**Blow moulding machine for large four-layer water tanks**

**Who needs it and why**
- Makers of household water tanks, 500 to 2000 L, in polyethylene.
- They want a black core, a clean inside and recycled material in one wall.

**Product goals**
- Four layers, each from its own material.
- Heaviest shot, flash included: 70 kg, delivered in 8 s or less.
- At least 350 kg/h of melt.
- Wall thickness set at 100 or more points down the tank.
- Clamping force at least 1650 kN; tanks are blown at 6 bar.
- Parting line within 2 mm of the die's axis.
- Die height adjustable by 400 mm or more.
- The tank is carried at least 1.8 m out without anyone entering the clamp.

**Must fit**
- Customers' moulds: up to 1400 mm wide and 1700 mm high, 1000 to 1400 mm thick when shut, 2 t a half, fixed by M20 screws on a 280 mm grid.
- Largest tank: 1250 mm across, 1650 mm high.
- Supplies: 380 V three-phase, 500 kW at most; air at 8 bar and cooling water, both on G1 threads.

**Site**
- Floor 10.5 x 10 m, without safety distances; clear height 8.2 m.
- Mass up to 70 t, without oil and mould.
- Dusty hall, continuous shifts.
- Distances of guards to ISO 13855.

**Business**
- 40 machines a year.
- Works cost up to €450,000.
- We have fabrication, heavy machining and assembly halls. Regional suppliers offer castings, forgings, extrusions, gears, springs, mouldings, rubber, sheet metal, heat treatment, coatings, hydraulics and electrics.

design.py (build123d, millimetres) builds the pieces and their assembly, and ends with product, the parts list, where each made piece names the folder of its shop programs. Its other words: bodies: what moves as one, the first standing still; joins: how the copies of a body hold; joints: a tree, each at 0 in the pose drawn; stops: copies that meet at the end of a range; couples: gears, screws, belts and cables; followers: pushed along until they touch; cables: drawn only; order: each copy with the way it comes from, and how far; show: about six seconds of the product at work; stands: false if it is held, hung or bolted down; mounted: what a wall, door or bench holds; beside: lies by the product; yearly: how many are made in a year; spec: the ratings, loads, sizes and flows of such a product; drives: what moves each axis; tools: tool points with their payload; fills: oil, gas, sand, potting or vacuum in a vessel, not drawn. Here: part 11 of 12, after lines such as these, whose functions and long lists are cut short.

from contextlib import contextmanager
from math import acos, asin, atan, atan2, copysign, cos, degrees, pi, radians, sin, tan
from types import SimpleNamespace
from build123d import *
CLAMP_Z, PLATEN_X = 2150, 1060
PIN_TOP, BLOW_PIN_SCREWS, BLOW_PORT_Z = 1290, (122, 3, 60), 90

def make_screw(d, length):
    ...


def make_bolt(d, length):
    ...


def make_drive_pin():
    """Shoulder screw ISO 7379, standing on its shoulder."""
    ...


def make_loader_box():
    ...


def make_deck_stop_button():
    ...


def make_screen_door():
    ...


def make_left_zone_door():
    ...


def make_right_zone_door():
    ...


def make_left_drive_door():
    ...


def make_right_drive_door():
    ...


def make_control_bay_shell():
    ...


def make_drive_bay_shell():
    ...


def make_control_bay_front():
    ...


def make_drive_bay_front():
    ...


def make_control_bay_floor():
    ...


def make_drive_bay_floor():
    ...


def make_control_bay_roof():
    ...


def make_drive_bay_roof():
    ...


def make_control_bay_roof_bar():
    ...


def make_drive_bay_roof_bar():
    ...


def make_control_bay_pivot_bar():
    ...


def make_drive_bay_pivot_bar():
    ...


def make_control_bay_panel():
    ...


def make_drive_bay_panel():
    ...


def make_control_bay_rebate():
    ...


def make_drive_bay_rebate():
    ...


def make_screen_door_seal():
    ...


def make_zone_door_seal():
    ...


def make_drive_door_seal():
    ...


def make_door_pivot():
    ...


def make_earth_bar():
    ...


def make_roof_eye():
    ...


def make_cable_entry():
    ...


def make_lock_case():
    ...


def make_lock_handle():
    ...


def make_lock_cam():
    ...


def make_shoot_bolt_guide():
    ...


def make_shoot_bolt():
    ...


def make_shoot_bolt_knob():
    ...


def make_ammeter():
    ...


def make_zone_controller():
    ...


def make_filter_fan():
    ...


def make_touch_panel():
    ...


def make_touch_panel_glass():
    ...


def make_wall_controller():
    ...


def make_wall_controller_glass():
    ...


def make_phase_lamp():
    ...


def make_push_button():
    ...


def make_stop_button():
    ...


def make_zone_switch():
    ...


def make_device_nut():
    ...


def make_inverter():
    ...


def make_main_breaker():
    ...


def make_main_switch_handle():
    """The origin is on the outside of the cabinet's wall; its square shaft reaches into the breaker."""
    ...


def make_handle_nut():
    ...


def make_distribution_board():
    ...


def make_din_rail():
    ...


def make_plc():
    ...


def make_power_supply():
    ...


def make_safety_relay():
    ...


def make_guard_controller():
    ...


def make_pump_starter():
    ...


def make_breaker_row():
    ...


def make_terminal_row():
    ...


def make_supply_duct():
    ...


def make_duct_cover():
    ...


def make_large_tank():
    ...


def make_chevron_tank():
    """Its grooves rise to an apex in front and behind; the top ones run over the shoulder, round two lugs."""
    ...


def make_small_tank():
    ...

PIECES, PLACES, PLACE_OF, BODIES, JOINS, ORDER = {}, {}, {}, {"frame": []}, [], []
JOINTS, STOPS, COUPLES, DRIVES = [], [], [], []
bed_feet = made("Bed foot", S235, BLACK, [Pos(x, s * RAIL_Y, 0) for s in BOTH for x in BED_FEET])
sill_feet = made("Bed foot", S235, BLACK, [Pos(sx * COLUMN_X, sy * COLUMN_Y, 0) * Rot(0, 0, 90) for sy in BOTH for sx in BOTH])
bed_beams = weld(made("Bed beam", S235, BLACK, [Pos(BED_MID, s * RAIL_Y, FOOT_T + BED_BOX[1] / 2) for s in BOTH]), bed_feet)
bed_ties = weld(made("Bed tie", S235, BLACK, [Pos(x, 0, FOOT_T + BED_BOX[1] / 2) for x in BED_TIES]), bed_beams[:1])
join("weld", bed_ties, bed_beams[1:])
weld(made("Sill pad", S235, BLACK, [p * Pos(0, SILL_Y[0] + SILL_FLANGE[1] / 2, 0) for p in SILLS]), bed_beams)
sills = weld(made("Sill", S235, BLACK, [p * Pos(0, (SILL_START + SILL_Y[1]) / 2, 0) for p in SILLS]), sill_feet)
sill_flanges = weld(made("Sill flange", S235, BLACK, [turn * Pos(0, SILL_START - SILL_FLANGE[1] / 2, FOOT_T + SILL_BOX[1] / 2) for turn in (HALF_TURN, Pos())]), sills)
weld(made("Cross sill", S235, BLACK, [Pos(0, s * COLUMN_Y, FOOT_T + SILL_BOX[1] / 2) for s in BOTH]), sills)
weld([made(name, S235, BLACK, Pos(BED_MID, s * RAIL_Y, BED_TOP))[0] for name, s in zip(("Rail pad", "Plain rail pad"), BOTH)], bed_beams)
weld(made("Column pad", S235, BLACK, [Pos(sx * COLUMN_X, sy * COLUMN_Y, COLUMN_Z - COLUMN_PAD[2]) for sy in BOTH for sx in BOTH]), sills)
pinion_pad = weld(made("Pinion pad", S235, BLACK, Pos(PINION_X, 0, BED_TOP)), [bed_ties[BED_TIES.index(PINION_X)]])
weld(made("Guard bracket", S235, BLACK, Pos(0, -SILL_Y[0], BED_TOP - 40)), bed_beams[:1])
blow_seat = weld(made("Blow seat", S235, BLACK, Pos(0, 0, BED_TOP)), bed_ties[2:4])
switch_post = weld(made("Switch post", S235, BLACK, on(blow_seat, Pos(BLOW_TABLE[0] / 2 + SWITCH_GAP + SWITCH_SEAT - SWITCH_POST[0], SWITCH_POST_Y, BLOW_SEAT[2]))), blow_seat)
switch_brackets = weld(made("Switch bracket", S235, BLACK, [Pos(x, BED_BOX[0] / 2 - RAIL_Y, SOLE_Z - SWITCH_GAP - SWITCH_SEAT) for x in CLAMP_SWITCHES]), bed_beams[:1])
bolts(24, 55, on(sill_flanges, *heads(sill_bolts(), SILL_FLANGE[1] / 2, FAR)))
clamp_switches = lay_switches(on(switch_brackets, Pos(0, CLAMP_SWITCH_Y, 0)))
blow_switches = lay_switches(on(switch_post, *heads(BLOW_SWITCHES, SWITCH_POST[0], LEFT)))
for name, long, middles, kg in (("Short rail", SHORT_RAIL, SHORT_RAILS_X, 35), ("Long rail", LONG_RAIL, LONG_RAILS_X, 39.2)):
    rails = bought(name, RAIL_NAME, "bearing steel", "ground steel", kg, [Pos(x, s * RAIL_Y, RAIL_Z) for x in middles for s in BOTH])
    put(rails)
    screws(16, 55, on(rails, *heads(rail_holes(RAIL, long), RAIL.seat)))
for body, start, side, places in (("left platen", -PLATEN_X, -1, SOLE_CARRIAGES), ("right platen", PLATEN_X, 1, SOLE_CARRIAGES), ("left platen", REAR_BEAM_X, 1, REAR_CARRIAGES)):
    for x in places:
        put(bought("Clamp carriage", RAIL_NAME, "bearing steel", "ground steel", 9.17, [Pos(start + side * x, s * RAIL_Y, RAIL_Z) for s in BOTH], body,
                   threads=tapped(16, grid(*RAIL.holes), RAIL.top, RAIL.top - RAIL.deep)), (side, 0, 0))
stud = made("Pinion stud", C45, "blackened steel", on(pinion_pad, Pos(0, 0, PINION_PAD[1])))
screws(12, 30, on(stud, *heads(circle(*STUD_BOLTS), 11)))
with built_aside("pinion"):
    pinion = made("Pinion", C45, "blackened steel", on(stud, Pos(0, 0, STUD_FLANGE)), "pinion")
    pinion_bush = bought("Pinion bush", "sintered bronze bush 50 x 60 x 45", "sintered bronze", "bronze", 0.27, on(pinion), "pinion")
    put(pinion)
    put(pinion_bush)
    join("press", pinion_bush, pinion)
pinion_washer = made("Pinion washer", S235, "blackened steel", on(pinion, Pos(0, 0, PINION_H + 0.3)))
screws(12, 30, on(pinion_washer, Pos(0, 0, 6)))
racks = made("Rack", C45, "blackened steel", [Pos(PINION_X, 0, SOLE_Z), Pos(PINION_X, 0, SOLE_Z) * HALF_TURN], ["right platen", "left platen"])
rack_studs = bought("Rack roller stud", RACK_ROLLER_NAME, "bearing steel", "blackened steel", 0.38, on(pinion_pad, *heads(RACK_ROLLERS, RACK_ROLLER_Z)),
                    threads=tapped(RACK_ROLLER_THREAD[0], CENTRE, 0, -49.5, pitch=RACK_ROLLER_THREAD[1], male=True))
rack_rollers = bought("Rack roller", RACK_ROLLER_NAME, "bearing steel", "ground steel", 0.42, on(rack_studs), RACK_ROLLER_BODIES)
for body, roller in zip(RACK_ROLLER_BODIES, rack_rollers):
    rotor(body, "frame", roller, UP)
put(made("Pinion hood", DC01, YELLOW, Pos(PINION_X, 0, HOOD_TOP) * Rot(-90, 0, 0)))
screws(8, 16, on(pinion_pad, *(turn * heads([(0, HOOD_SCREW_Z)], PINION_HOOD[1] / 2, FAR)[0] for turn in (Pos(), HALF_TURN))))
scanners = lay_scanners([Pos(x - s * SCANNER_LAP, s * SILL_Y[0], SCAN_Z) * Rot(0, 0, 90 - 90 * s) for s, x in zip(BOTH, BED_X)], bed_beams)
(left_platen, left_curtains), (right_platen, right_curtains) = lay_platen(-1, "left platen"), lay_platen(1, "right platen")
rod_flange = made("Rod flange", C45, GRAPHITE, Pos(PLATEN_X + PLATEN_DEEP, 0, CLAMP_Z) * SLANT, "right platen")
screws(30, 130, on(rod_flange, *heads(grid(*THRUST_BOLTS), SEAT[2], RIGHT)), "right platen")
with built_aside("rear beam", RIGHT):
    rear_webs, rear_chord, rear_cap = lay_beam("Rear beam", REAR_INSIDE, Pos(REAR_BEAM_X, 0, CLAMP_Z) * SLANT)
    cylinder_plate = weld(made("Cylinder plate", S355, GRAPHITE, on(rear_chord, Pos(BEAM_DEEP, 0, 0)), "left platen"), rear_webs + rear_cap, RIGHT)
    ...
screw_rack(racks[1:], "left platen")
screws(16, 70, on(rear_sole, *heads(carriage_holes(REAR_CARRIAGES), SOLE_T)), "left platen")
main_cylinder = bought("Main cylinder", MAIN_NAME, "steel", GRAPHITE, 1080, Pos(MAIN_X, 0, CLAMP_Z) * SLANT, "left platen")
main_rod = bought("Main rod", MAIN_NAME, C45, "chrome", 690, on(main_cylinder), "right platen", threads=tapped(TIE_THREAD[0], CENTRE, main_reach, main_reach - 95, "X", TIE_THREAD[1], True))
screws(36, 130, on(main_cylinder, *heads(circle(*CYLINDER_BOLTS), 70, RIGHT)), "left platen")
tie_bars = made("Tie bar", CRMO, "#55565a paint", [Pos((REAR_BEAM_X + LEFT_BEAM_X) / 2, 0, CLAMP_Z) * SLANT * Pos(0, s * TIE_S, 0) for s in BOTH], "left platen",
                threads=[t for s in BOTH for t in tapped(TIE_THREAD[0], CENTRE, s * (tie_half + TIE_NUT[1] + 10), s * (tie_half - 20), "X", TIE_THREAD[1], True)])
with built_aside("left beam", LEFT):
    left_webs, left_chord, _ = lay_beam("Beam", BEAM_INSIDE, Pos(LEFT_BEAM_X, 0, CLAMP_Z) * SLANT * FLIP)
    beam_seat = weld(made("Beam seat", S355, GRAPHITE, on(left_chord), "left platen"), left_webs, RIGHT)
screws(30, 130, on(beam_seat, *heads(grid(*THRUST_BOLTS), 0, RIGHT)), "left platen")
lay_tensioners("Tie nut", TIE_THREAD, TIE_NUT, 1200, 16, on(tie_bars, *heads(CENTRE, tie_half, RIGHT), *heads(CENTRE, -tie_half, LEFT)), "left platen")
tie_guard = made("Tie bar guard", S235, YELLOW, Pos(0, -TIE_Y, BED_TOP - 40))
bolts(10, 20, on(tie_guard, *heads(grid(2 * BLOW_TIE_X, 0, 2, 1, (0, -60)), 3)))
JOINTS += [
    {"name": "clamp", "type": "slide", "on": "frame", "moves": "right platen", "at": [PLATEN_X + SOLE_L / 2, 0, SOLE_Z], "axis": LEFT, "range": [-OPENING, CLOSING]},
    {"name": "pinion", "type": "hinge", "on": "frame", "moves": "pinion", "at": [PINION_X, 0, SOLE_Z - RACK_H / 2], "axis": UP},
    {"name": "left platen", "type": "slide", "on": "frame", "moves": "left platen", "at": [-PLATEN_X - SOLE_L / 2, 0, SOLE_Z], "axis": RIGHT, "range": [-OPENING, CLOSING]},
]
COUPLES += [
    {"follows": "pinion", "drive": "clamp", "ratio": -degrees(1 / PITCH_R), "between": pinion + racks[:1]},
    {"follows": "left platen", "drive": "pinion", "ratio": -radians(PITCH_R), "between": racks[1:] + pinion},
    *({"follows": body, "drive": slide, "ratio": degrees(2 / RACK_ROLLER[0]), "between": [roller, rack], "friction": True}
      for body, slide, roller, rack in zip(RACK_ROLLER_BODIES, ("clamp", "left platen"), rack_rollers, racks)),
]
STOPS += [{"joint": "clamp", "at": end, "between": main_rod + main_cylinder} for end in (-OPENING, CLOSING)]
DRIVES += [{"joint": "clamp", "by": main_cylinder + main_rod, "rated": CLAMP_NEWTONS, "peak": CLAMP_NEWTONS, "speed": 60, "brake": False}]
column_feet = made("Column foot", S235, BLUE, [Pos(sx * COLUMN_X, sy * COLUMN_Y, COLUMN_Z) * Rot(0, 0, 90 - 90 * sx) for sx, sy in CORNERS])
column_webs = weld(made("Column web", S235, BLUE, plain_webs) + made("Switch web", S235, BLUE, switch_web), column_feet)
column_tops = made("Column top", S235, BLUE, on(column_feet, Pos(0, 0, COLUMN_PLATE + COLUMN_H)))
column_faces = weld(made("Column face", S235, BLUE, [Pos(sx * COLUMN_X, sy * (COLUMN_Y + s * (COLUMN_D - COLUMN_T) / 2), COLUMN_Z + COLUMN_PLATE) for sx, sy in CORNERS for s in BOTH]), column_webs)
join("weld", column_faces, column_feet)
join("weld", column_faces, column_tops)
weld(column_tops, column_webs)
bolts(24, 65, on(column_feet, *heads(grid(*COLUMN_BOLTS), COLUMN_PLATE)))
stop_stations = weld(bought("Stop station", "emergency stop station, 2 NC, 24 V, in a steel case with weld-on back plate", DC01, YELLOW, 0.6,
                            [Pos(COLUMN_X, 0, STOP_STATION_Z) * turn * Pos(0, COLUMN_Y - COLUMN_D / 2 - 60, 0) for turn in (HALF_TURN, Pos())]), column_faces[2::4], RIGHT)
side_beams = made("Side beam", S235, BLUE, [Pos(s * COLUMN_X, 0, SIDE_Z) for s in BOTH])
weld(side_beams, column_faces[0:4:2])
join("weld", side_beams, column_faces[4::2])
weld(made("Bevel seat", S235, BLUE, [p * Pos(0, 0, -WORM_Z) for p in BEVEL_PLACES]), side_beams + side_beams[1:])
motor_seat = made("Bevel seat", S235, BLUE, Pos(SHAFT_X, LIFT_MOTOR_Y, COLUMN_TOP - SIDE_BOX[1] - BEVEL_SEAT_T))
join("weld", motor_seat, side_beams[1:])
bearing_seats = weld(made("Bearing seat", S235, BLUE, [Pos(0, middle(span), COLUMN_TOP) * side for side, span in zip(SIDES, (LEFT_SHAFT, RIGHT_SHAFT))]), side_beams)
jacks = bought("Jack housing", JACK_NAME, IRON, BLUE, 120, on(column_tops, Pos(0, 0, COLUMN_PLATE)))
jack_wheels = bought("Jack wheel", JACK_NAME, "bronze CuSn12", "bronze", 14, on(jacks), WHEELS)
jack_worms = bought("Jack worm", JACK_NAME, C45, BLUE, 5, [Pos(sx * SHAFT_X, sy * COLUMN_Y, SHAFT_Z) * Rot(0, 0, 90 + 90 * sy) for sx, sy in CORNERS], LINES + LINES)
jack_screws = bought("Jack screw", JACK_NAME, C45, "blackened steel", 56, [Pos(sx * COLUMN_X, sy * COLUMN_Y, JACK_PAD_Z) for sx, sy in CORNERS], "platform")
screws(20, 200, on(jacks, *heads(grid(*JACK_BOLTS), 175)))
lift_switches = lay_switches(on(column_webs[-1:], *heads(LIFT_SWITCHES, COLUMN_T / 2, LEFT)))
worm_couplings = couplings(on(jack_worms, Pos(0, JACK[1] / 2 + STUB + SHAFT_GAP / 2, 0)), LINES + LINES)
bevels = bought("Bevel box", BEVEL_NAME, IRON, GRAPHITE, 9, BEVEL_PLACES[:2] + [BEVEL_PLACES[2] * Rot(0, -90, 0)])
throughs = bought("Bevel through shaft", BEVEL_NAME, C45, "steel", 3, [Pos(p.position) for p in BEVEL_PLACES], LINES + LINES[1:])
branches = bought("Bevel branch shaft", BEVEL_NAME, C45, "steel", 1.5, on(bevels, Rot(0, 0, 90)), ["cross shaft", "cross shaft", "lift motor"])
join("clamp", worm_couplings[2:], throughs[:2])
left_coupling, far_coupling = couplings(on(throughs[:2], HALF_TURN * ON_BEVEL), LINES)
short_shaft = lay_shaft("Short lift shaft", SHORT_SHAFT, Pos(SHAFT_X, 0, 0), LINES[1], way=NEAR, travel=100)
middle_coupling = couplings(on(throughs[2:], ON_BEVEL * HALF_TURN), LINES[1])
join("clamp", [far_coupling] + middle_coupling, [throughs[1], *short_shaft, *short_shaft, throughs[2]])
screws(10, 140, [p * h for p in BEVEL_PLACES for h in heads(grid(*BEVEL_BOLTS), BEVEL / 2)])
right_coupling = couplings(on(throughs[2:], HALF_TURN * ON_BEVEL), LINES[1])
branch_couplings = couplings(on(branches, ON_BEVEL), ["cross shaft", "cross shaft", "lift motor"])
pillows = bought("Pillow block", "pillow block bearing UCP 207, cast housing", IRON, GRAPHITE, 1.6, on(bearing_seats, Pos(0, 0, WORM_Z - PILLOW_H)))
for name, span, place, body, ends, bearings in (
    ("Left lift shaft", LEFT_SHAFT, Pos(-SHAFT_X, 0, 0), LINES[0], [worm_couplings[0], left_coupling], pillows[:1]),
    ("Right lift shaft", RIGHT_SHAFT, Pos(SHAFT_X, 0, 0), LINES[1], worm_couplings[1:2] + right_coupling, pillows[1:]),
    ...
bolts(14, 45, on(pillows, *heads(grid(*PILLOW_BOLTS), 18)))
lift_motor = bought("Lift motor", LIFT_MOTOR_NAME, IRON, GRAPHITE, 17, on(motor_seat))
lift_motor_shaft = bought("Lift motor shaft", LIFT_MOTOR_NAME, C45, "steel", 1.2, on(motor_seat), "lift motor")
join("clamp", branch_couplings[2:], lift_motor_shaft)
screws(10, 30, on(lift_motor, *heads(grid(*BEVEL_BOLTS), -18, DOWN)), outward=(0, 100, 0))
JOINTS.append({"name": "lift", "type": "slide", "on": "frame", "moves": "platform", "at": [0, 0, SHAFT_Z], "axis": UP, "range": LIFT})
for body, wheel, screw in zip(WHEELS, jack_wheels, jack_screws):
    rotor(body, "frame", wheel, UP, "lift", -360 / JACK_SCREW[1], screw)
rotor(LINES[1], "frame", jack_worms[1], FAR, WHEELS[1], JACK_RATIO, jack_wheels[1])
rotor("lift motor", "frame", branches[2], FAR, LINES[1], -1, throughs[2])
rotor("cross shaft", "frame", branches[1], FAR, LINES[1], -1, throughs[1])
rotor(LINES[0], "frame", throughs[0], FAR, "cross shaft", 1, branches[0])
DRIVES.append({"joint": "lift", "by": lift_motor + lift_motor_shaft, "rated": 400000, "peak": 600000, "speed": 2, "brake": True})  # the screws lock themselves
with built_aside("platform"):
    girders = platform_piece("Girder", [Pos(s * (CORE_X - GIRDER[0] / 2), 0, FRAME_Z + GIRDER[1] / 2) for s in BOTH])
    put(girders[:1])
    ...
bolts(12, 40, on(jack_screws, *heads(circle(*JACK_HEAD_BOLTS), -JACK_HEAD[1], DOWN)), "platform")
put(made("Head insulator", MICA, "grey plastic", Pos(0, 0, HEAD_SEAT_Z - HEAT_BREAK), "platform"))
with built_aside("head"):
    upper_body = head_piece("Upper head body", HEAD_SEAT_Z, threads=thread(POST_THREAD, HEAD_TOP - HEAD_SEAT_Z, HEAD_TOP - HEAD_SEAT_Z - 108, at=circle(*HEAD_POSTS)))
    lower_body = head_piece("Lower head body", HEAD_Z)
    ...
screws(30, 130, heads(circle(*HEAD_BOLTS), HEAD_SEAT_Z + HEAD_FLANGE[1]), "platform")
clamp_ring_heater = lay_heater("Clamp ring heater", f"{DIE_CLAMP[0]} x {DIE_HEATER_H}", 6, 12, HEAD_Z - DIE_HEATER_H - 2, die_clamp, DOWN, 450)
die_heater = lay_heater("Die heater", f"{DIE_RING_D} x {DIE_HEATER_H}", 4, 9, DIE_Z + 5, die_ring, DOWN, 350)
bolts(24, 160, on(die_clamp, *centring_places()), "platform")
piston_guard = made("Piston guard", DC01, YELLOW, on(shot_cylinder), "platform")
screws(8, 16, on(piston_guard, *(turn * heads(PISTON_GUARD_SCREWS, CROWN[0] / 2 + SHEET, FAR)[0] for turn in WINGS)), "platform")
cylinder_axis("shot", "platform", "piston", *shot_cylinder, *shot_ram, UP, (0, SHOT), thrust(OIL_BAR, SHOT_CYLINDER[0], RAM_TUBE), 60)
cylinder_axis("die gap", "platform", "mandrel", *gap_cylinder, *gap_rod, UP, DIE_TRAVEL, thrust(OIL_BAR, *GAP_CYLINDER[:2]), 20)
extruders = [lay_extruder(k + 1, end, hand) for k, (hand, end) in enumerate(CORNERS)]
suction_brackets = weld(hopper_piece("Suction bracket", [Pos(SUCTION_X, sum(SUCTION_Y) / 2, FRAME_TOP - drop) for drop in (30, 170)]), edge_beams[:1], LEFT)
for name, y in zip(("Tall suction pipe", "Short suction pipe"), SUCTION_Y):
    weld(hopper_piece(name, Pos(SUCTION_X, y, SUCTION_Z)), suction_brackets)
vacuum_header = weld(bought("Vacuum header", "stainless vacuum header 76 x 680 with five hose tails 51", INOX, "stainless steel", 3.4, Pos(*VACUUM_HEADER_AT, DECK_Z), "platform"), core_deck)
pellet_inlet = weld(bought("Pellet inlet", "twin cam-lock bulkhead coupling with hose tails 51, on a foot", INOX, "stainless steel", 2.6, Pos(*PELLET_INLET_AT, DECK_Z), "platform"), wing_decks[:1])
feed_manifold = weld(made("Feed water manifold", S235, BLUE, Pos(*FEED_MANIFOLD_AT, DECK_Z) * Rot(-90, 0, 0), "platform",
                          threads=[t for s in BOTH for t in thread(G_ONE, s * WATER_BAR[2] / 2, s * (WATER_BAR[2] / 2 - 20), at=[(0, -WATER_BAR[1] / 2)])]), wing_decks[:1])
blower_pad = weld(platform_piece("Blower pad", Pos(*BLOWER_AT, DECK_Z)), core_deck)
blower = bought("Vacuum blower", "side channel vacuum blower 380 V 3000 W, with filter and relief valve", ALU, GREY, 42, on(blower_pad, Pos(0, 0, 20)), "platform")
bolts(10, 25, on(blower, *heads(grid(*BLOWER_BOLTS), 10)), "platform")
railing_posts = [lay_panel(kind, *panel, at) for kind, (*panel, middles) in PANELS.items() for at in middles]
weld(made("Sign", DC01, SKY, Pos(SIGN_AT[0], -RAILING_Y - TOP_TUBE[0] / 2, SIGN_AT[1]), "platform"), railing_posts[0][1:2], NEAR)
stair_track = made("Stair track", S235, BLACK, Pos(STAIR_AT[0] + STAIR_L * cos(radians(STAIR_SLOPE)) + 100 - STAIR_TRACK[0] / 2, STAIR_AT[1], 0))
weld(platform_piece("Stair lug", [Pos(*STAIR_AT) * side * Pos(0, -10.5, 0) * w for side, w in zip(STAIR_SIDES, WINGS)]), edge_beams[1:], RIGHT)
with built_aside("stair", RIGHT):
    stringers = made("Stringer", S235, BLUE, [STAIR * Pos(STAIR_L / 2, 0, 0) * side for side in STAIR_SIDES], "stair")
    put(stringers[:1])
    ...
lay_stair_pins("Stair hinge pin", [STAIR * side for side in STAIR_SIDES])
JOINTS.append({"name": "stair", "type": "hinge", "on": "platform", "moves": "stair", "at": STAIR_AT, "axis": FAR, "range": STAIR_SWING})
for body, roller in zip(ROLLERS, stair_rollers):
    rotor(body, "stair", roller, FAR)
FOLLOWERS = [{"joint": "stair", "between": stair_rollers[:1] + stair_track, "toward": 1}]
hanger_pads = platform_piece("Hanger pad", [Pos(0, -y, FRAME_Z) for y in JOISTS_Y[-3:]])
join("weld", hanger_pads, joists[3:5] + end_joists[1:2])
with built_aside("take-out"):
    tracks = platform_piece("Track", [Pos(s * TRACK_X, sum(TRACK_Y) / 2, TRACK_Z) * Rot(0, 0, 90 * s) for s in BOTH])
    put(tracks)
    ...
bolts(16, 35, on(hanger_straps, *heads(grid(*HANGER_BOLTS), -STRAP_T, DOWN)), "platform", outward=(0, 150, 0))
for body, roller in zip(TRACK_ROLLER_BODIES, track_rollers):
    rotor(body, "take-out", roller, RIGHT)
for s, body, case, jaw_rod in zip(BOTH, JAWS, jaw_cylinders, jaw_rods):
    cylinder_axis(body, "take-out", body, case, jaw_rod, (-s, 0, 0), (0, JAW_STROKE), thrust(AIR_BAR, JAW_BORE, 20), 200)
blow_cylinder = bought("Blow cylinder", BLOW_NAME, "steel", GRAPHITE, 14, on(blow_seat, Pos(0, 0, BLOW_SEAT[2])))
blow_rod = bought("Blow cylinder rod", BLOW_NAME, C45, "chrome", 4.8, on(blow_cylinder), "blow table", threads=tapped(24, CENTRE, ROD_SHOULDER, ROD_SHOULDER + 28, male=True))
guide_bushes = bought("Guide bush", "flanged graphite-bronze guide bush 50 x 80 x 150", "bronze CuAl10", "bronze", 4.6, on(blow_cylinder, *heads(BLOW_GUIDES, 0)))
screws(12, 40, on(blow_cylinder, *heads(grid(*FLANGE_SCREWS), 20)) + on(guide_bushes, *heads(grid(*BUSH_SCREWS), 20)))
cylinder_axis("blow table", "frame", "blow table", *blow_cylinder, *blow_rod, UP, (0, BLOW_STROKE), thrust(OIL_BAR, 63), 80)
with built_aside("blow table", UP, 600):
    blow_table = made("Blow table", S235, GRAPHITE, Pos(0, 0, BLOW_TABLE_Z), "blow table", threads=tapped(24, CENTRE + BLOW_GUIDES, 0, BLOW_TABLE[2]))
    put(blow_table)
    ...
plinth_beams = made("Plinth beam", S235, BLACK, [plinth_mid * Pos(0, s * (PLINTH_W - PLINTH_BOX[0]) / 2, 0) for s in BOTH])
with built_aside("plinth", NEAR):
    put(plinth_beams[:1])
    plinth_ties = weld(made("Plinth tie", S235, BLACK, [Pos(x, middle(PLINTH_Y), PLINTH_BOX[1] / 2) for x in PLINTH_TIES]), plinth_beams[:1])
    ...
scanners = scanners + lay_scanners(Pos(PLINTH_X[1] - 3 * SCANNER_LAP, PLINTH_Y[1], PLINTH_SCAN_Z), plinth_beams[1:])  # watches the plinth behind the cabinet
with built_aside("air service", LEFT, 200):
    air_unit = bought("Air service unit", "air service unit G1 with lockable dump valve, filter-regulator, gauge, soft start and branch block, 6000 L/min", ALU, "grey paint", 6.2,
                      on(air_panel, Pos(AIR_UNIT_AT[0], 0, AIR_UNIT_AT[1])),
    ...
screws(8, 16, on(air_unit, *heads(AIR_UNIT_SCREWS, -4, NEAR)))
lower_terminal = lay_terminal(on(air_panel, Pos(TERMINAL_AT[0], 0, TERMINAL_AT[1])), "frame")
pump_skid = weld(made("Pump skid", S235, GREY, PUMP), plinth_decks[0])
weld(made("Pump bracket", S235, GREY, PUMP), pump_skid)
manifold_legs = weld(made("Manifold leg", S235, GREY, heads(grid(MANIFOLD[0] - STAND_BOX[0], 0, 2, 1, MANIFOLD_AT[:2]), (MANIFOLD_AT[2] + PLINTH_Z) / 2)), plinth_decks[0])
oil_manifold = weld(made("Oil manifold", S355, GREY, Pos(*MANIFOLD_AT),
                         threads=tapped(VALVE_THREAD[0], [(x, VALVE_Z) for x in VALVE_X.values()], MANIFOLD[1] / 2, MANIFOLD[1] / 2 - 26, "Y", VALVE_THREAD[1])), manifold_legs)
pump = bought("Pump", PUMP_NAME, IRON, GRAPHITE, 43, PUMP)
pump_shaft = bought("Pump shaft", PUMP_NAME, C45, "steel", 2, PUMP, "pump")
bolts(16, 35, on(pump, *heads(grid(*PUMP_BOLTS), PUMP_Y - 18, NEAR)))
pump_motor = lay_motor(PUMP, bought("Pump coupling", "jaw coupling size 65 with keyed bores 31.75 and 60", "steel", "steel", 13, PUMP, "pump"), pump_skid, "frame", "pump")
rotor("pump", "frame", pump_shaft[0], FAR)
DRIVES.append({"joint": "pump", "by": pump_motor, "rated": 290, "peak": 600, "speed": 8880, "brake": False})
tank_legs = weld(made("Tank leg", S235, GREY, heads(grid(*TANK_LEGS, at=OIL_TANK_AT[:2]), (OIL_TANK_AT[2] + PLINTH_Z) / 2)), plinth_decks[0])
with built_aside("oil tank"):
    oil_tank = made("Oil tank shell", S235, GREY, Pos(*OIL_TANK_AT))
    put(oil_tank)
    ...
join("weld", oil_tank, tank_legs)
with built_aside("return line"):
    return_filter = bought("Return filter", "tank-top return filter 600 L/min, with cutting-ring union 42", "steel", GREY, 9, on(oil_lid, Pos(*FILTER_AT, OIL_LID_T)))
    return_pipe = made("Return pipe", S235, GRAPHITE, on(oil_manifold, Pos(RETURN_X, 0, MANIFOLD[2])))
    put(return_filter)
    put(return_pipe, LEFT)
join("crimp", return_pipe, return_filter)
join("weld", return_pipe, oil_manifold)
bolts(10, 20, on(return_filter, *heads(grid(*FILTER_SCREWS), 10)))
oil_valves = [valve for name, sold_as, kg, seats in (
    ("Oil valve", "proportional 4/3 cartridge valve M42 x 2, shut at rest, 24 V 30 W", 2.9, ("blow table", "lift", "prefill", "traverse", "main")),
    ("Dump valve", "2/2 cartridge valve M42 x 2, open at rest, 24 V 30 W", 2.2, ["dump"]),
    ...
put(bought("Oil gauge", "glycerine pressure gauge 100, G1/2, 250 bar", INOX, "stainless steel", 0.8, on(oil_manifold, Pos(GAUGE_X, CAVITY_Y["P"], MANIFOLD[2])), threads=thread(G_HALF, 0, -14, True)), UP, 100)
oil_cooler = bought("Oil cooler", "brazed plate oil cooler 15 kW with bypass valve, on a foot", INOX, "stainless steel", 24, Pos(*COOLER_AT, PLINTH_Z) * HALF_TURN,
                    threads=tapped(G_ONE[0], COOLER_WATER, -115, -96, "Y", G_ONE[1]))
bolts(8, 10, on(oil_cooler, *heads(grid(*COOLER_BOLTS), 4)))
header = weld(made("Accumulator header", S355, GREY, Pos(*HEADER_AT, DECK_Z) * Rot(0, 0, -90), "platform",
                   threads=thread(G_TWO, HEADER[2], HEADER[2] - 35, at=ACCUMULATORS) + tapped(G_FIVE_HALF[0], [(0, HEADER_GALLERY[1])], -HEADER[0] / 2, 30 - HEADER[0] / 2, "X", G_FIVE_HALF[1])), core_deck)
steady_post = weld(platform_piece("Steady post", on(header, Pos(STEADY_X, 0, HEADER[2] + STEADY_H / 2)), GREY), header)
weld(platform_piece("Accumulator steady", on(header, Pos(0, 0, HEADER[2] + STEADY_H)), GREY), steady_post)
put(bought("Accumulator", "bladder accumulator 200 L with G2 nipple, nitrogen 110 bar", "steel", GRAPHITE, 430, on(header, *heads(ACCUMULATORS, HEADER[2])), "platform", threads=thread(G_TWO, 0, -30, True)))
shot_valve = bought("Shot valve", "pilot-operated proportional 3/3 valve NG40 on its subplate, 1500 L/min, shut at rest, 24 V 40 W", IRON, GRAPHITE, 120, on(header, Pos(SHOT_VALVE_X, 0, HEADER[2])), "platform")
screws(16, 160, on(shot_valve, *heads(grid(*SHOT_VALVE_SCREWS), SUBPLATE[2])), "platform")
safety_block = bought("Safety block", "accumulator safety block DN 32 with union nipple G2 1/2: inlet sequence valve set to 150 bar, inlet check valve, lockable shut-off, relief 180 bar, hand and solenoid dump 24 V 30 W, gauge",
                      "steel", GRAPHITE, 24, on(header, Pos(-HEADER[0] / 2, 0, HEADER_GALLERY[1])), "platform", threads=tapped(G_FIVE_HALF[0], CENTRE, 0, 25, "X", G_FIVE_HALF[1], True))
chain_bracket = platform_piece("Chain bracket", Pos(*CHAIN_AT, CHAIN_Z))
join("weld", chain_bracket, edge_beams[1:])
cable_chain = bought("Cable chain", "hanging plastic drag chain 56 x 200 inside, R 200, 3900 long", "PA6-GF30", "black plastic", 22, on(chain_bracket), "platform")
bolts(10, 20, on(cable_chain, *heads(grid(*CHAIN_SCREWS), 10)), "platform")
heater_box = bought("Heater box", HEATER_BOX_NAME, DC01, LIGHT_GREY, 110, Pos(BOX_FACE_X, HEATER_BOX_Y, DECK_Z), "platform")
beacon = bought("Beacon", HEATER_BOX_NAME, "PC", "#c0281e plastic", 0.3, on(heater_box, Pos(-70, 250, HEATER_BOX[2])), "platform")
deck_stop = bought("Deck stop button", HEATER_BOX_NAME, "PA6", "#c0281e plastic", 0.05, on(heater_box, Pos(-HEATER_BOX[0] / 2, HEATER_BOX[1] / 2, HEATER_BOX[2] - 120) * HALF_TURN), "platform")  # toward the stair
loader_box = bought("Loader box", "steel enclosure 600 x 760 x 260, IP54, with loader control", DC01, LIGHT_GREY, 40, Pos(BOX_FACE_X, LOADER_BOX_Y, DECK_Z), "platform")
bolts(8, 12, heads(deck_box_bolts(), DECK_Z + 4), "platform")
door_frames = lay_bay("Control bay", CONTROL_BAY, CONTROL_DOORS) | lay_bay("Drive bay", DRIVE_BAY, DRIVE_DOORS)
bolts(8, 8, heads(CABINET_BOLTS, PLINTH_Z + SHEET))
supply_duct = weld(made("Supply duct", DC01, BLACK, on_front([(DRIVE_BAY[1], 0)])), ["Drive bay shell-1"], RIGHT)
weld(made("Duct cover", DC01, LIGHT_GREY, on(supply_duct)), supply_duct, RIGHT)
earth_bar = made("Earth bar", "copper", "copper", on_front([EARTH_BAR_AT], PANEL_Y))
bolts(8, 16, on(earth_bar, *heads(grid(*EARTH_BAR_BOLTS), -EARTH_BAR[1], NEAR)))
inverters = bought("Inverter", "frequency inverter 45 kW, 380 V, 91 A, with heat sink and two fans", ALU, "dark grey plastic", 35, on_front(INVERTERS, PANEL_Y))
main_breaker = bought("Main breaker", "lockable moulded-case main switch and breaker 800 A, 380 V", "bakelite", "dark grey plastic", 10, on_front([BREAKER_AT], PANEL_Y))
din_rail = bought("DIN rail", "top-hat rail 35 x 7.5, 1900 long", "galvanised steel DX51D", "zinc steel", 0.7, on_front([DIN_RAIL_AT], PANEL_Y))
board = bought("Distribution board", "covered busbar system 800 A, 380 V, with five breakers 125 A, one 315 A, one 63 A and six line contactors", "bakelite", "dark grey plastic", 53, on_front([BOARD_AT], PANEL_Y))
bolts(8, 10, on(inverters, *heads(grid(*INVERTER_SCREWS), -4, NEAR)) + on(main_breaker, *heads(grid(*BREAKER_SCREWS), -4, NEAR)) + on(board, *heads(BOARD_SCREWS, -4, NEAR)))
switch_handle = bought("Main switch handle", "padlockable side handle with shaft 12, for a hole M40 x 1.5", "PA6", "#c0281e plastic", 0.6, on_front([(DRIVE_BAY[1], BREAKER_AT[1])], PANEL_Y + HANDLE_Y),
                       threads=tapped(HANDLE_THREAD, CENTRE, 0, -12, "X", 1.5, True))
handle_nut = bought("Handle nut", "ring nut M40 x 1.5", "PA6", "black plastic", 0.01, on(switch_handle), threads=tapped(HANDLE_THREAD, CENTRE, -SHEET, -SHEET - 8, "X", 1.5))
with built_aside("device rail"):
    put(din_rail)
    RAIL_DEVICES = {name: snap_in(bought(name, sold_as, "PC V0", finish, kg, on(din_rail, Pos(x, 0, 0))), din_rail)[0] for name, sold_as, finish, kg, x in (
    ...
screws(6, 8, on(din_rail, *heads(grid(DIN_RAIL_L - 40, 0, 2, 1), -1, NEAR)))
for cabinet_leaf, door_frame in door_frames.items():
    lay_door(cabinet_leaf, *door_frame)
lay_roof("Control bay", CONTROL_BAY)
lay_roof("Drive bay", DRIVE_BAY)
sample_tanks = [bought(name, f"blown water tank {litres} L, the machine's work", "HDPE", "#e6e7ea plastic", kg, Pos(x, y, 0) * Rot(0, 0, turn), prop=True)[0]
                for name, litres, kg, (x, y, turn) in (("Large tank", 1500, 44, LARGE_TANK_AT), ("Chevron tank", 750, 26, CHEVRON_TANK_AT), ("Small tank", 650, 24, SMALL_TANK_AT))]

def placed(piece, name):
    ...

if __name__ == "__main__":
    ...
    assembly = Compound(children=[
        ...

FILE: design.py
        *placed(make_deck_stop_button(), "Deck stop button"),  # Deck stop button
        *placed(make_loader_box(), "Loader box"),  # Loader box
        *placed(make_control_bay_shell(), "Control bay shell"),  # Control bay shell
        *placed(make_control_bay_floor(), "Control bay floor"),  # Control bay floor
        *placed(make_control_bay_panel(), "Control bay panel"),  # Control bay panel
        *placed(make_control_bay_pivot_bar(), "Control bay pivot bar"),  # Control bay pivot bar
        *placed(make_control_bay_front(), "Control bay front"),  # Control bay front
        *placed(make_control_bay_rebate(), "Control bay rebate"),  # Control bay rebate
        *placed(make_control_bay_roof_bar(), "Control bay roof bar"),  # Control bay roof bar
        *placed(make_cable_entry(), "Cable entry"),  # Cable entry
        *placed(make_drive_bay_shell(), "Drive bay shell"),  # Drive bay shell
        *placed(make_drive_bay_floor(), "Drive bay floor"),  # Drive bay floor
        *placed(make_drive_bay_panel(), "Drive bay panel"),  # Drive bay panel
        *placed(make_drive_bay_pivot_bar(), "Drive bay pivot bar"),  # Drive bay pivot bar
        *placed(make_drive_bay_front(), "Drive bay front"),  # Drive bay front
        *placed(make_drive_bay_rebate(), "Drive bay rebate"),  # Drive bay rebate
        *placed(make_drive_bay_roof_bar(), "Drive bay roof bar"),  # Drive bay roof bar
        *placed(make_supply_duct(), "Supply duct"),  # Supply duct
        *placed(make_duct_cover(), "Duct cover"),  # Duct cover
        *placed(make_earth_bar(), "Earth bar"),  # Earth bar
        *placed(make_inverter(), "Inverter"),  # Inverter
        *placed(make_main_breaker(), "Main breaker"),  # Main breaker
        *placed(make_din_rail(), "DIN rail"),  # DIN rail
        *placed(make_distribution_board(), "Distribution board"),  # Distribution board
        *placed(make_main_switch_handle(), "Main switch handle"),  # Main switch handle
        *placed(make_handle_nut(), "Handle nut"),  # Handle nut

        *placed(make_plc(), "PLC"),  # PLC
        *placed(make_power_supply(), "Power supply"),  # Power supply
        *placed(make_safety_relay(), "Safety relay"),  # Safety relay
        *placed(make_pump_starter(), "Pump starter"),  # Pump starter
        *placed(make_breaker_row(), "Breaker row"),  # Breaker row
        *placed(make_terminal_row(), "Terminal row"),  # Terminal row
        *placed(make_guard_controller(), "Guard controller"),  # Guard controller
        *placed(make_screen_door(), "Screen door"),  # Screen door
        *placed(make_touch_panel(), "Touch panel"),  # Touch panel
        *placed(make_touch_panel_glass(), "Touch panel glass"),  # Touch panel glass
        *placed(make_wall_controller(), "Wall controller"),  # Wall controller
        *placed(make_wall_controller_glass(), "Wall controller glass"),  # Wall controller glass
        *placed(make_phase_lamp(), "Phase lamp"),  # Phase lamp
        *placed(make_device_nut(), "Device nut"),  # Device nut
        *placed(make_push_button(), "Push button"),  # Push button
        *placed(make_stop_button(), "Stop button"),  # Stop button
        *placed(make_lock_case(), "Lock case"),  # Lock case
        *placed(make_lock_handle(), "Lock handle"),  # Lock handle
        *placed(make_screen_door_seal(), "Screen door seal"),  # Screen door seal
        *placed(make_door_pivot(), "Door pivot"),  # Door pivot
        *placed(make_lock_cam(), "Lock cam"),  # Lock cam
        *placed(make_left_zone_door(), "Left zone door"),  # Left zone door
        *placed(make_shoot_bolt_guide(), "Shoot bolt guide"),  # Shoot bolt guide
        *placed(make_shoot_bolt(), "Shoot bolt"),  # Shoot bolt
        *placed(make_ammeter(), "Ammeter"),  # Ammeter
        *placed(make_zone_controller(), "Zone controller"),  # Zone controller
        *placed(make_zone_switch(), "Zone switch"),  # Zone switch
        *placed(make_filter_fan(), "Filter fan"),  # Filter fan
        *placed(make_zone_door_seal(), "Zone door seal"),  # Zone door seal
        *placed(make_shoot_bolt_knob(), "Shoot bolt knob"),  # Shoot bolt knob
        *placed(make_right_zone_door(), "Right zone door"),  # Right zone door
        *placed(make_left_drive_door(), "Left drive door"),  # Left drive door
        *placed(make_drive_door_seal(), "Drive door seal"),  # Drive door seal
        *placed(make_right_drive_door(), "Right drive door"),  # Right drive door
        *placed(make_control_bay_roof(), "Control bay roof"),  # Control bay roof
        *placed(make_roof_eye(), "Roof eye"),  # Roof eye
        *placed(make_drive_bay_roof(), "Drive bay roof"),  # Drive bay roof
        *placed(make_large_tank(), "Large tank"),  # Large tank
        *placed(make_chevron_tank(), "Chevron tank"),  # Chevron tank
        *placed(make_small_tank(), "Small tank"),  # Small tank
        *placed(make_bolt(8, 8), "Bolt M8x8"),  # Bolt M8x8
        *placed(make_bolt(8, 10), "Bolt M8x10"),  # Bolt M8x10
        *placed(make_bolt(8, 12), "Bolt M8x12"),  # Bolt M8x12
        *placed(make_bolt(8, 16), "Bolt M8x16"),  # Bolt M8x16
        *placed(make_bolt(10, 20), "Bolt M10x20"),  # Bolt M10x20
        *placed(make_bolt(10, 25), "Bolt M10x25"),  # Bolt M10x25
        *placed(make_bolt(12, 40), "Bolt M12x40"),  # Bolt M12x40
        *placed(make_bolt(14, 45), "Bolt M14x45"),  # Bolt M14x45
        *placed(make_bolt(16, 35), "Bolt M16x35"),  # Bolt M16x35
        *placed(make_bolt(20, 60), "Bolt M20x60"),  # Bolt M20x60
        *placed(make_bolt(20, 70), "Bolt M20x70"),  # Bolt M20x70
        *placed(make_bolt(20, 90), "Bolt M20x90"),  # Bolt M20x90
        *placed(make_bolt(24, 55), "Bolt M24x55"),  # Bolt M24x55
        *placed(make_bolt(24, 65), "Bolt M24x65"),  # Bolt M24x65
        *placed(make_bolt(24, 160), "Bolt M24x160"),  # Bolt M24x160
        *placed(make_screw(6, 8), "Screw M6x8"),  # Screw M6x8
        *placed(make_screw(6, 12), "Screw M6x12"),  # Screw M6x12
        *placed(make_screw(6, 20), "Screw M6x20"),  # Screw M6x20
        *placed(make_screw(8, 16), "Screw M8x16"),  # Screw M8x16
        *placed(make_screw(8, 30), "Screw M8x30"),  # Screw M8x30
        *placed(make_screw(8, 40), "Screw M8x40"),  # Screw M8x40
        *placed(make_screw(8, 70), "Screw M8x70"),  # Screw M8x70
        *placed(make_screw(8, 80), "Screw M8x80"),  # Screw M8x80
        *placed(make_drive_pin(), "Drive pin"),  # Drive pin
        *placed(make_screw(10, 30), "Screw M10x30"),  # Screw M10x30
        *placed(make_screw(10, 35), "Screw M10x35"),  # Screw M10x35
        *placed(make_screw(10, 140), "Screw M10x140"),  # Screw M10x140
        *placed(make_screw(12, 30), "Screw M12x30"),  # Screw M12x30
        *placed(make_screw(12, 40), "Screw M12x40"),  # Screw M12x40
        *placed(make_screw(12, 60), "Screw M12x60"),  # Screw M12x60
        *placed(make_screw(16, 55), "Screw M16x55"),  # Screw M16x55
        *placed(make_screw(16, 60), "Screw M16x60"),  # Screw M16x60
        *placed(make_screw(16, 70), "Screw M16x70"),  # Screw M16x70
        *placed(make_screw(16, 160), "Screw M16x160"),  # Screw M16x160
        *placed(make_screw(16, 260), "Screw M16x260"),  # Screw M16x260
        *placed(make_screw(20, 80), "Screw M20x80"),  # Screw M20x80
        *placed(make_screw(20, 200), "Screw M20x200"),  # Screw M20x200
        *placed(make_screw(24, 100), "Screw M24x100"),  # Screw M24x100
        *placed(make_screw(24, 180), "Screw M24x180"),  # Screw M24x180
        *placed(make_screw(30, 120), "Screw M30x120"),  # Screw M30x120
        *placed(make_screw(30, 130), "Screw M30x130"),  # Screw M30x130
        *placed(make_screw(36, 130), "Screw M36x130"),  # Screw M36x130
    ])

MOULD_HALF_KG, TANK_KG, MOULD_THICK = 2000, 80, 1400
SCREWS = [f"screw {k + 1}" for k in range(len(extruders))]

product = {
    "name": "Four-layer water tank blow moulding machine, 2000 L",
    "yearly": 40,
    "pieces": PIECES,
    "bodies": BODIES,
    "joins": JOINS,
    "joints": JOINTS,
    "stops": STOPS,
    "couples": COUPLES,
    "followers": FOLLOWERS,
    "drives": DRIVES,
    "tools": [
        {"on": left_platen[0], "at": [MOULD_THICK / 4 - PLATEN_X, 0, CLAMP_Z], "payload_kg": MOULD_HALF_KG},
        {"on": right_platen[0], "at": [PLATEN_X - MOULD_THICK / 4, 0, CLAMP_Z], "payload_kg": MOULD_HALF_KG},
        *({"on": bar, "at": list(PLACE_OF[bar].position), "payload_kg": TANK_KG / 2} for bar in jaw_bars),
        {"on": blow_pin[0], "at": [0, 0, PIN_TOP], "payload_kg": TANK_KG},
    ],
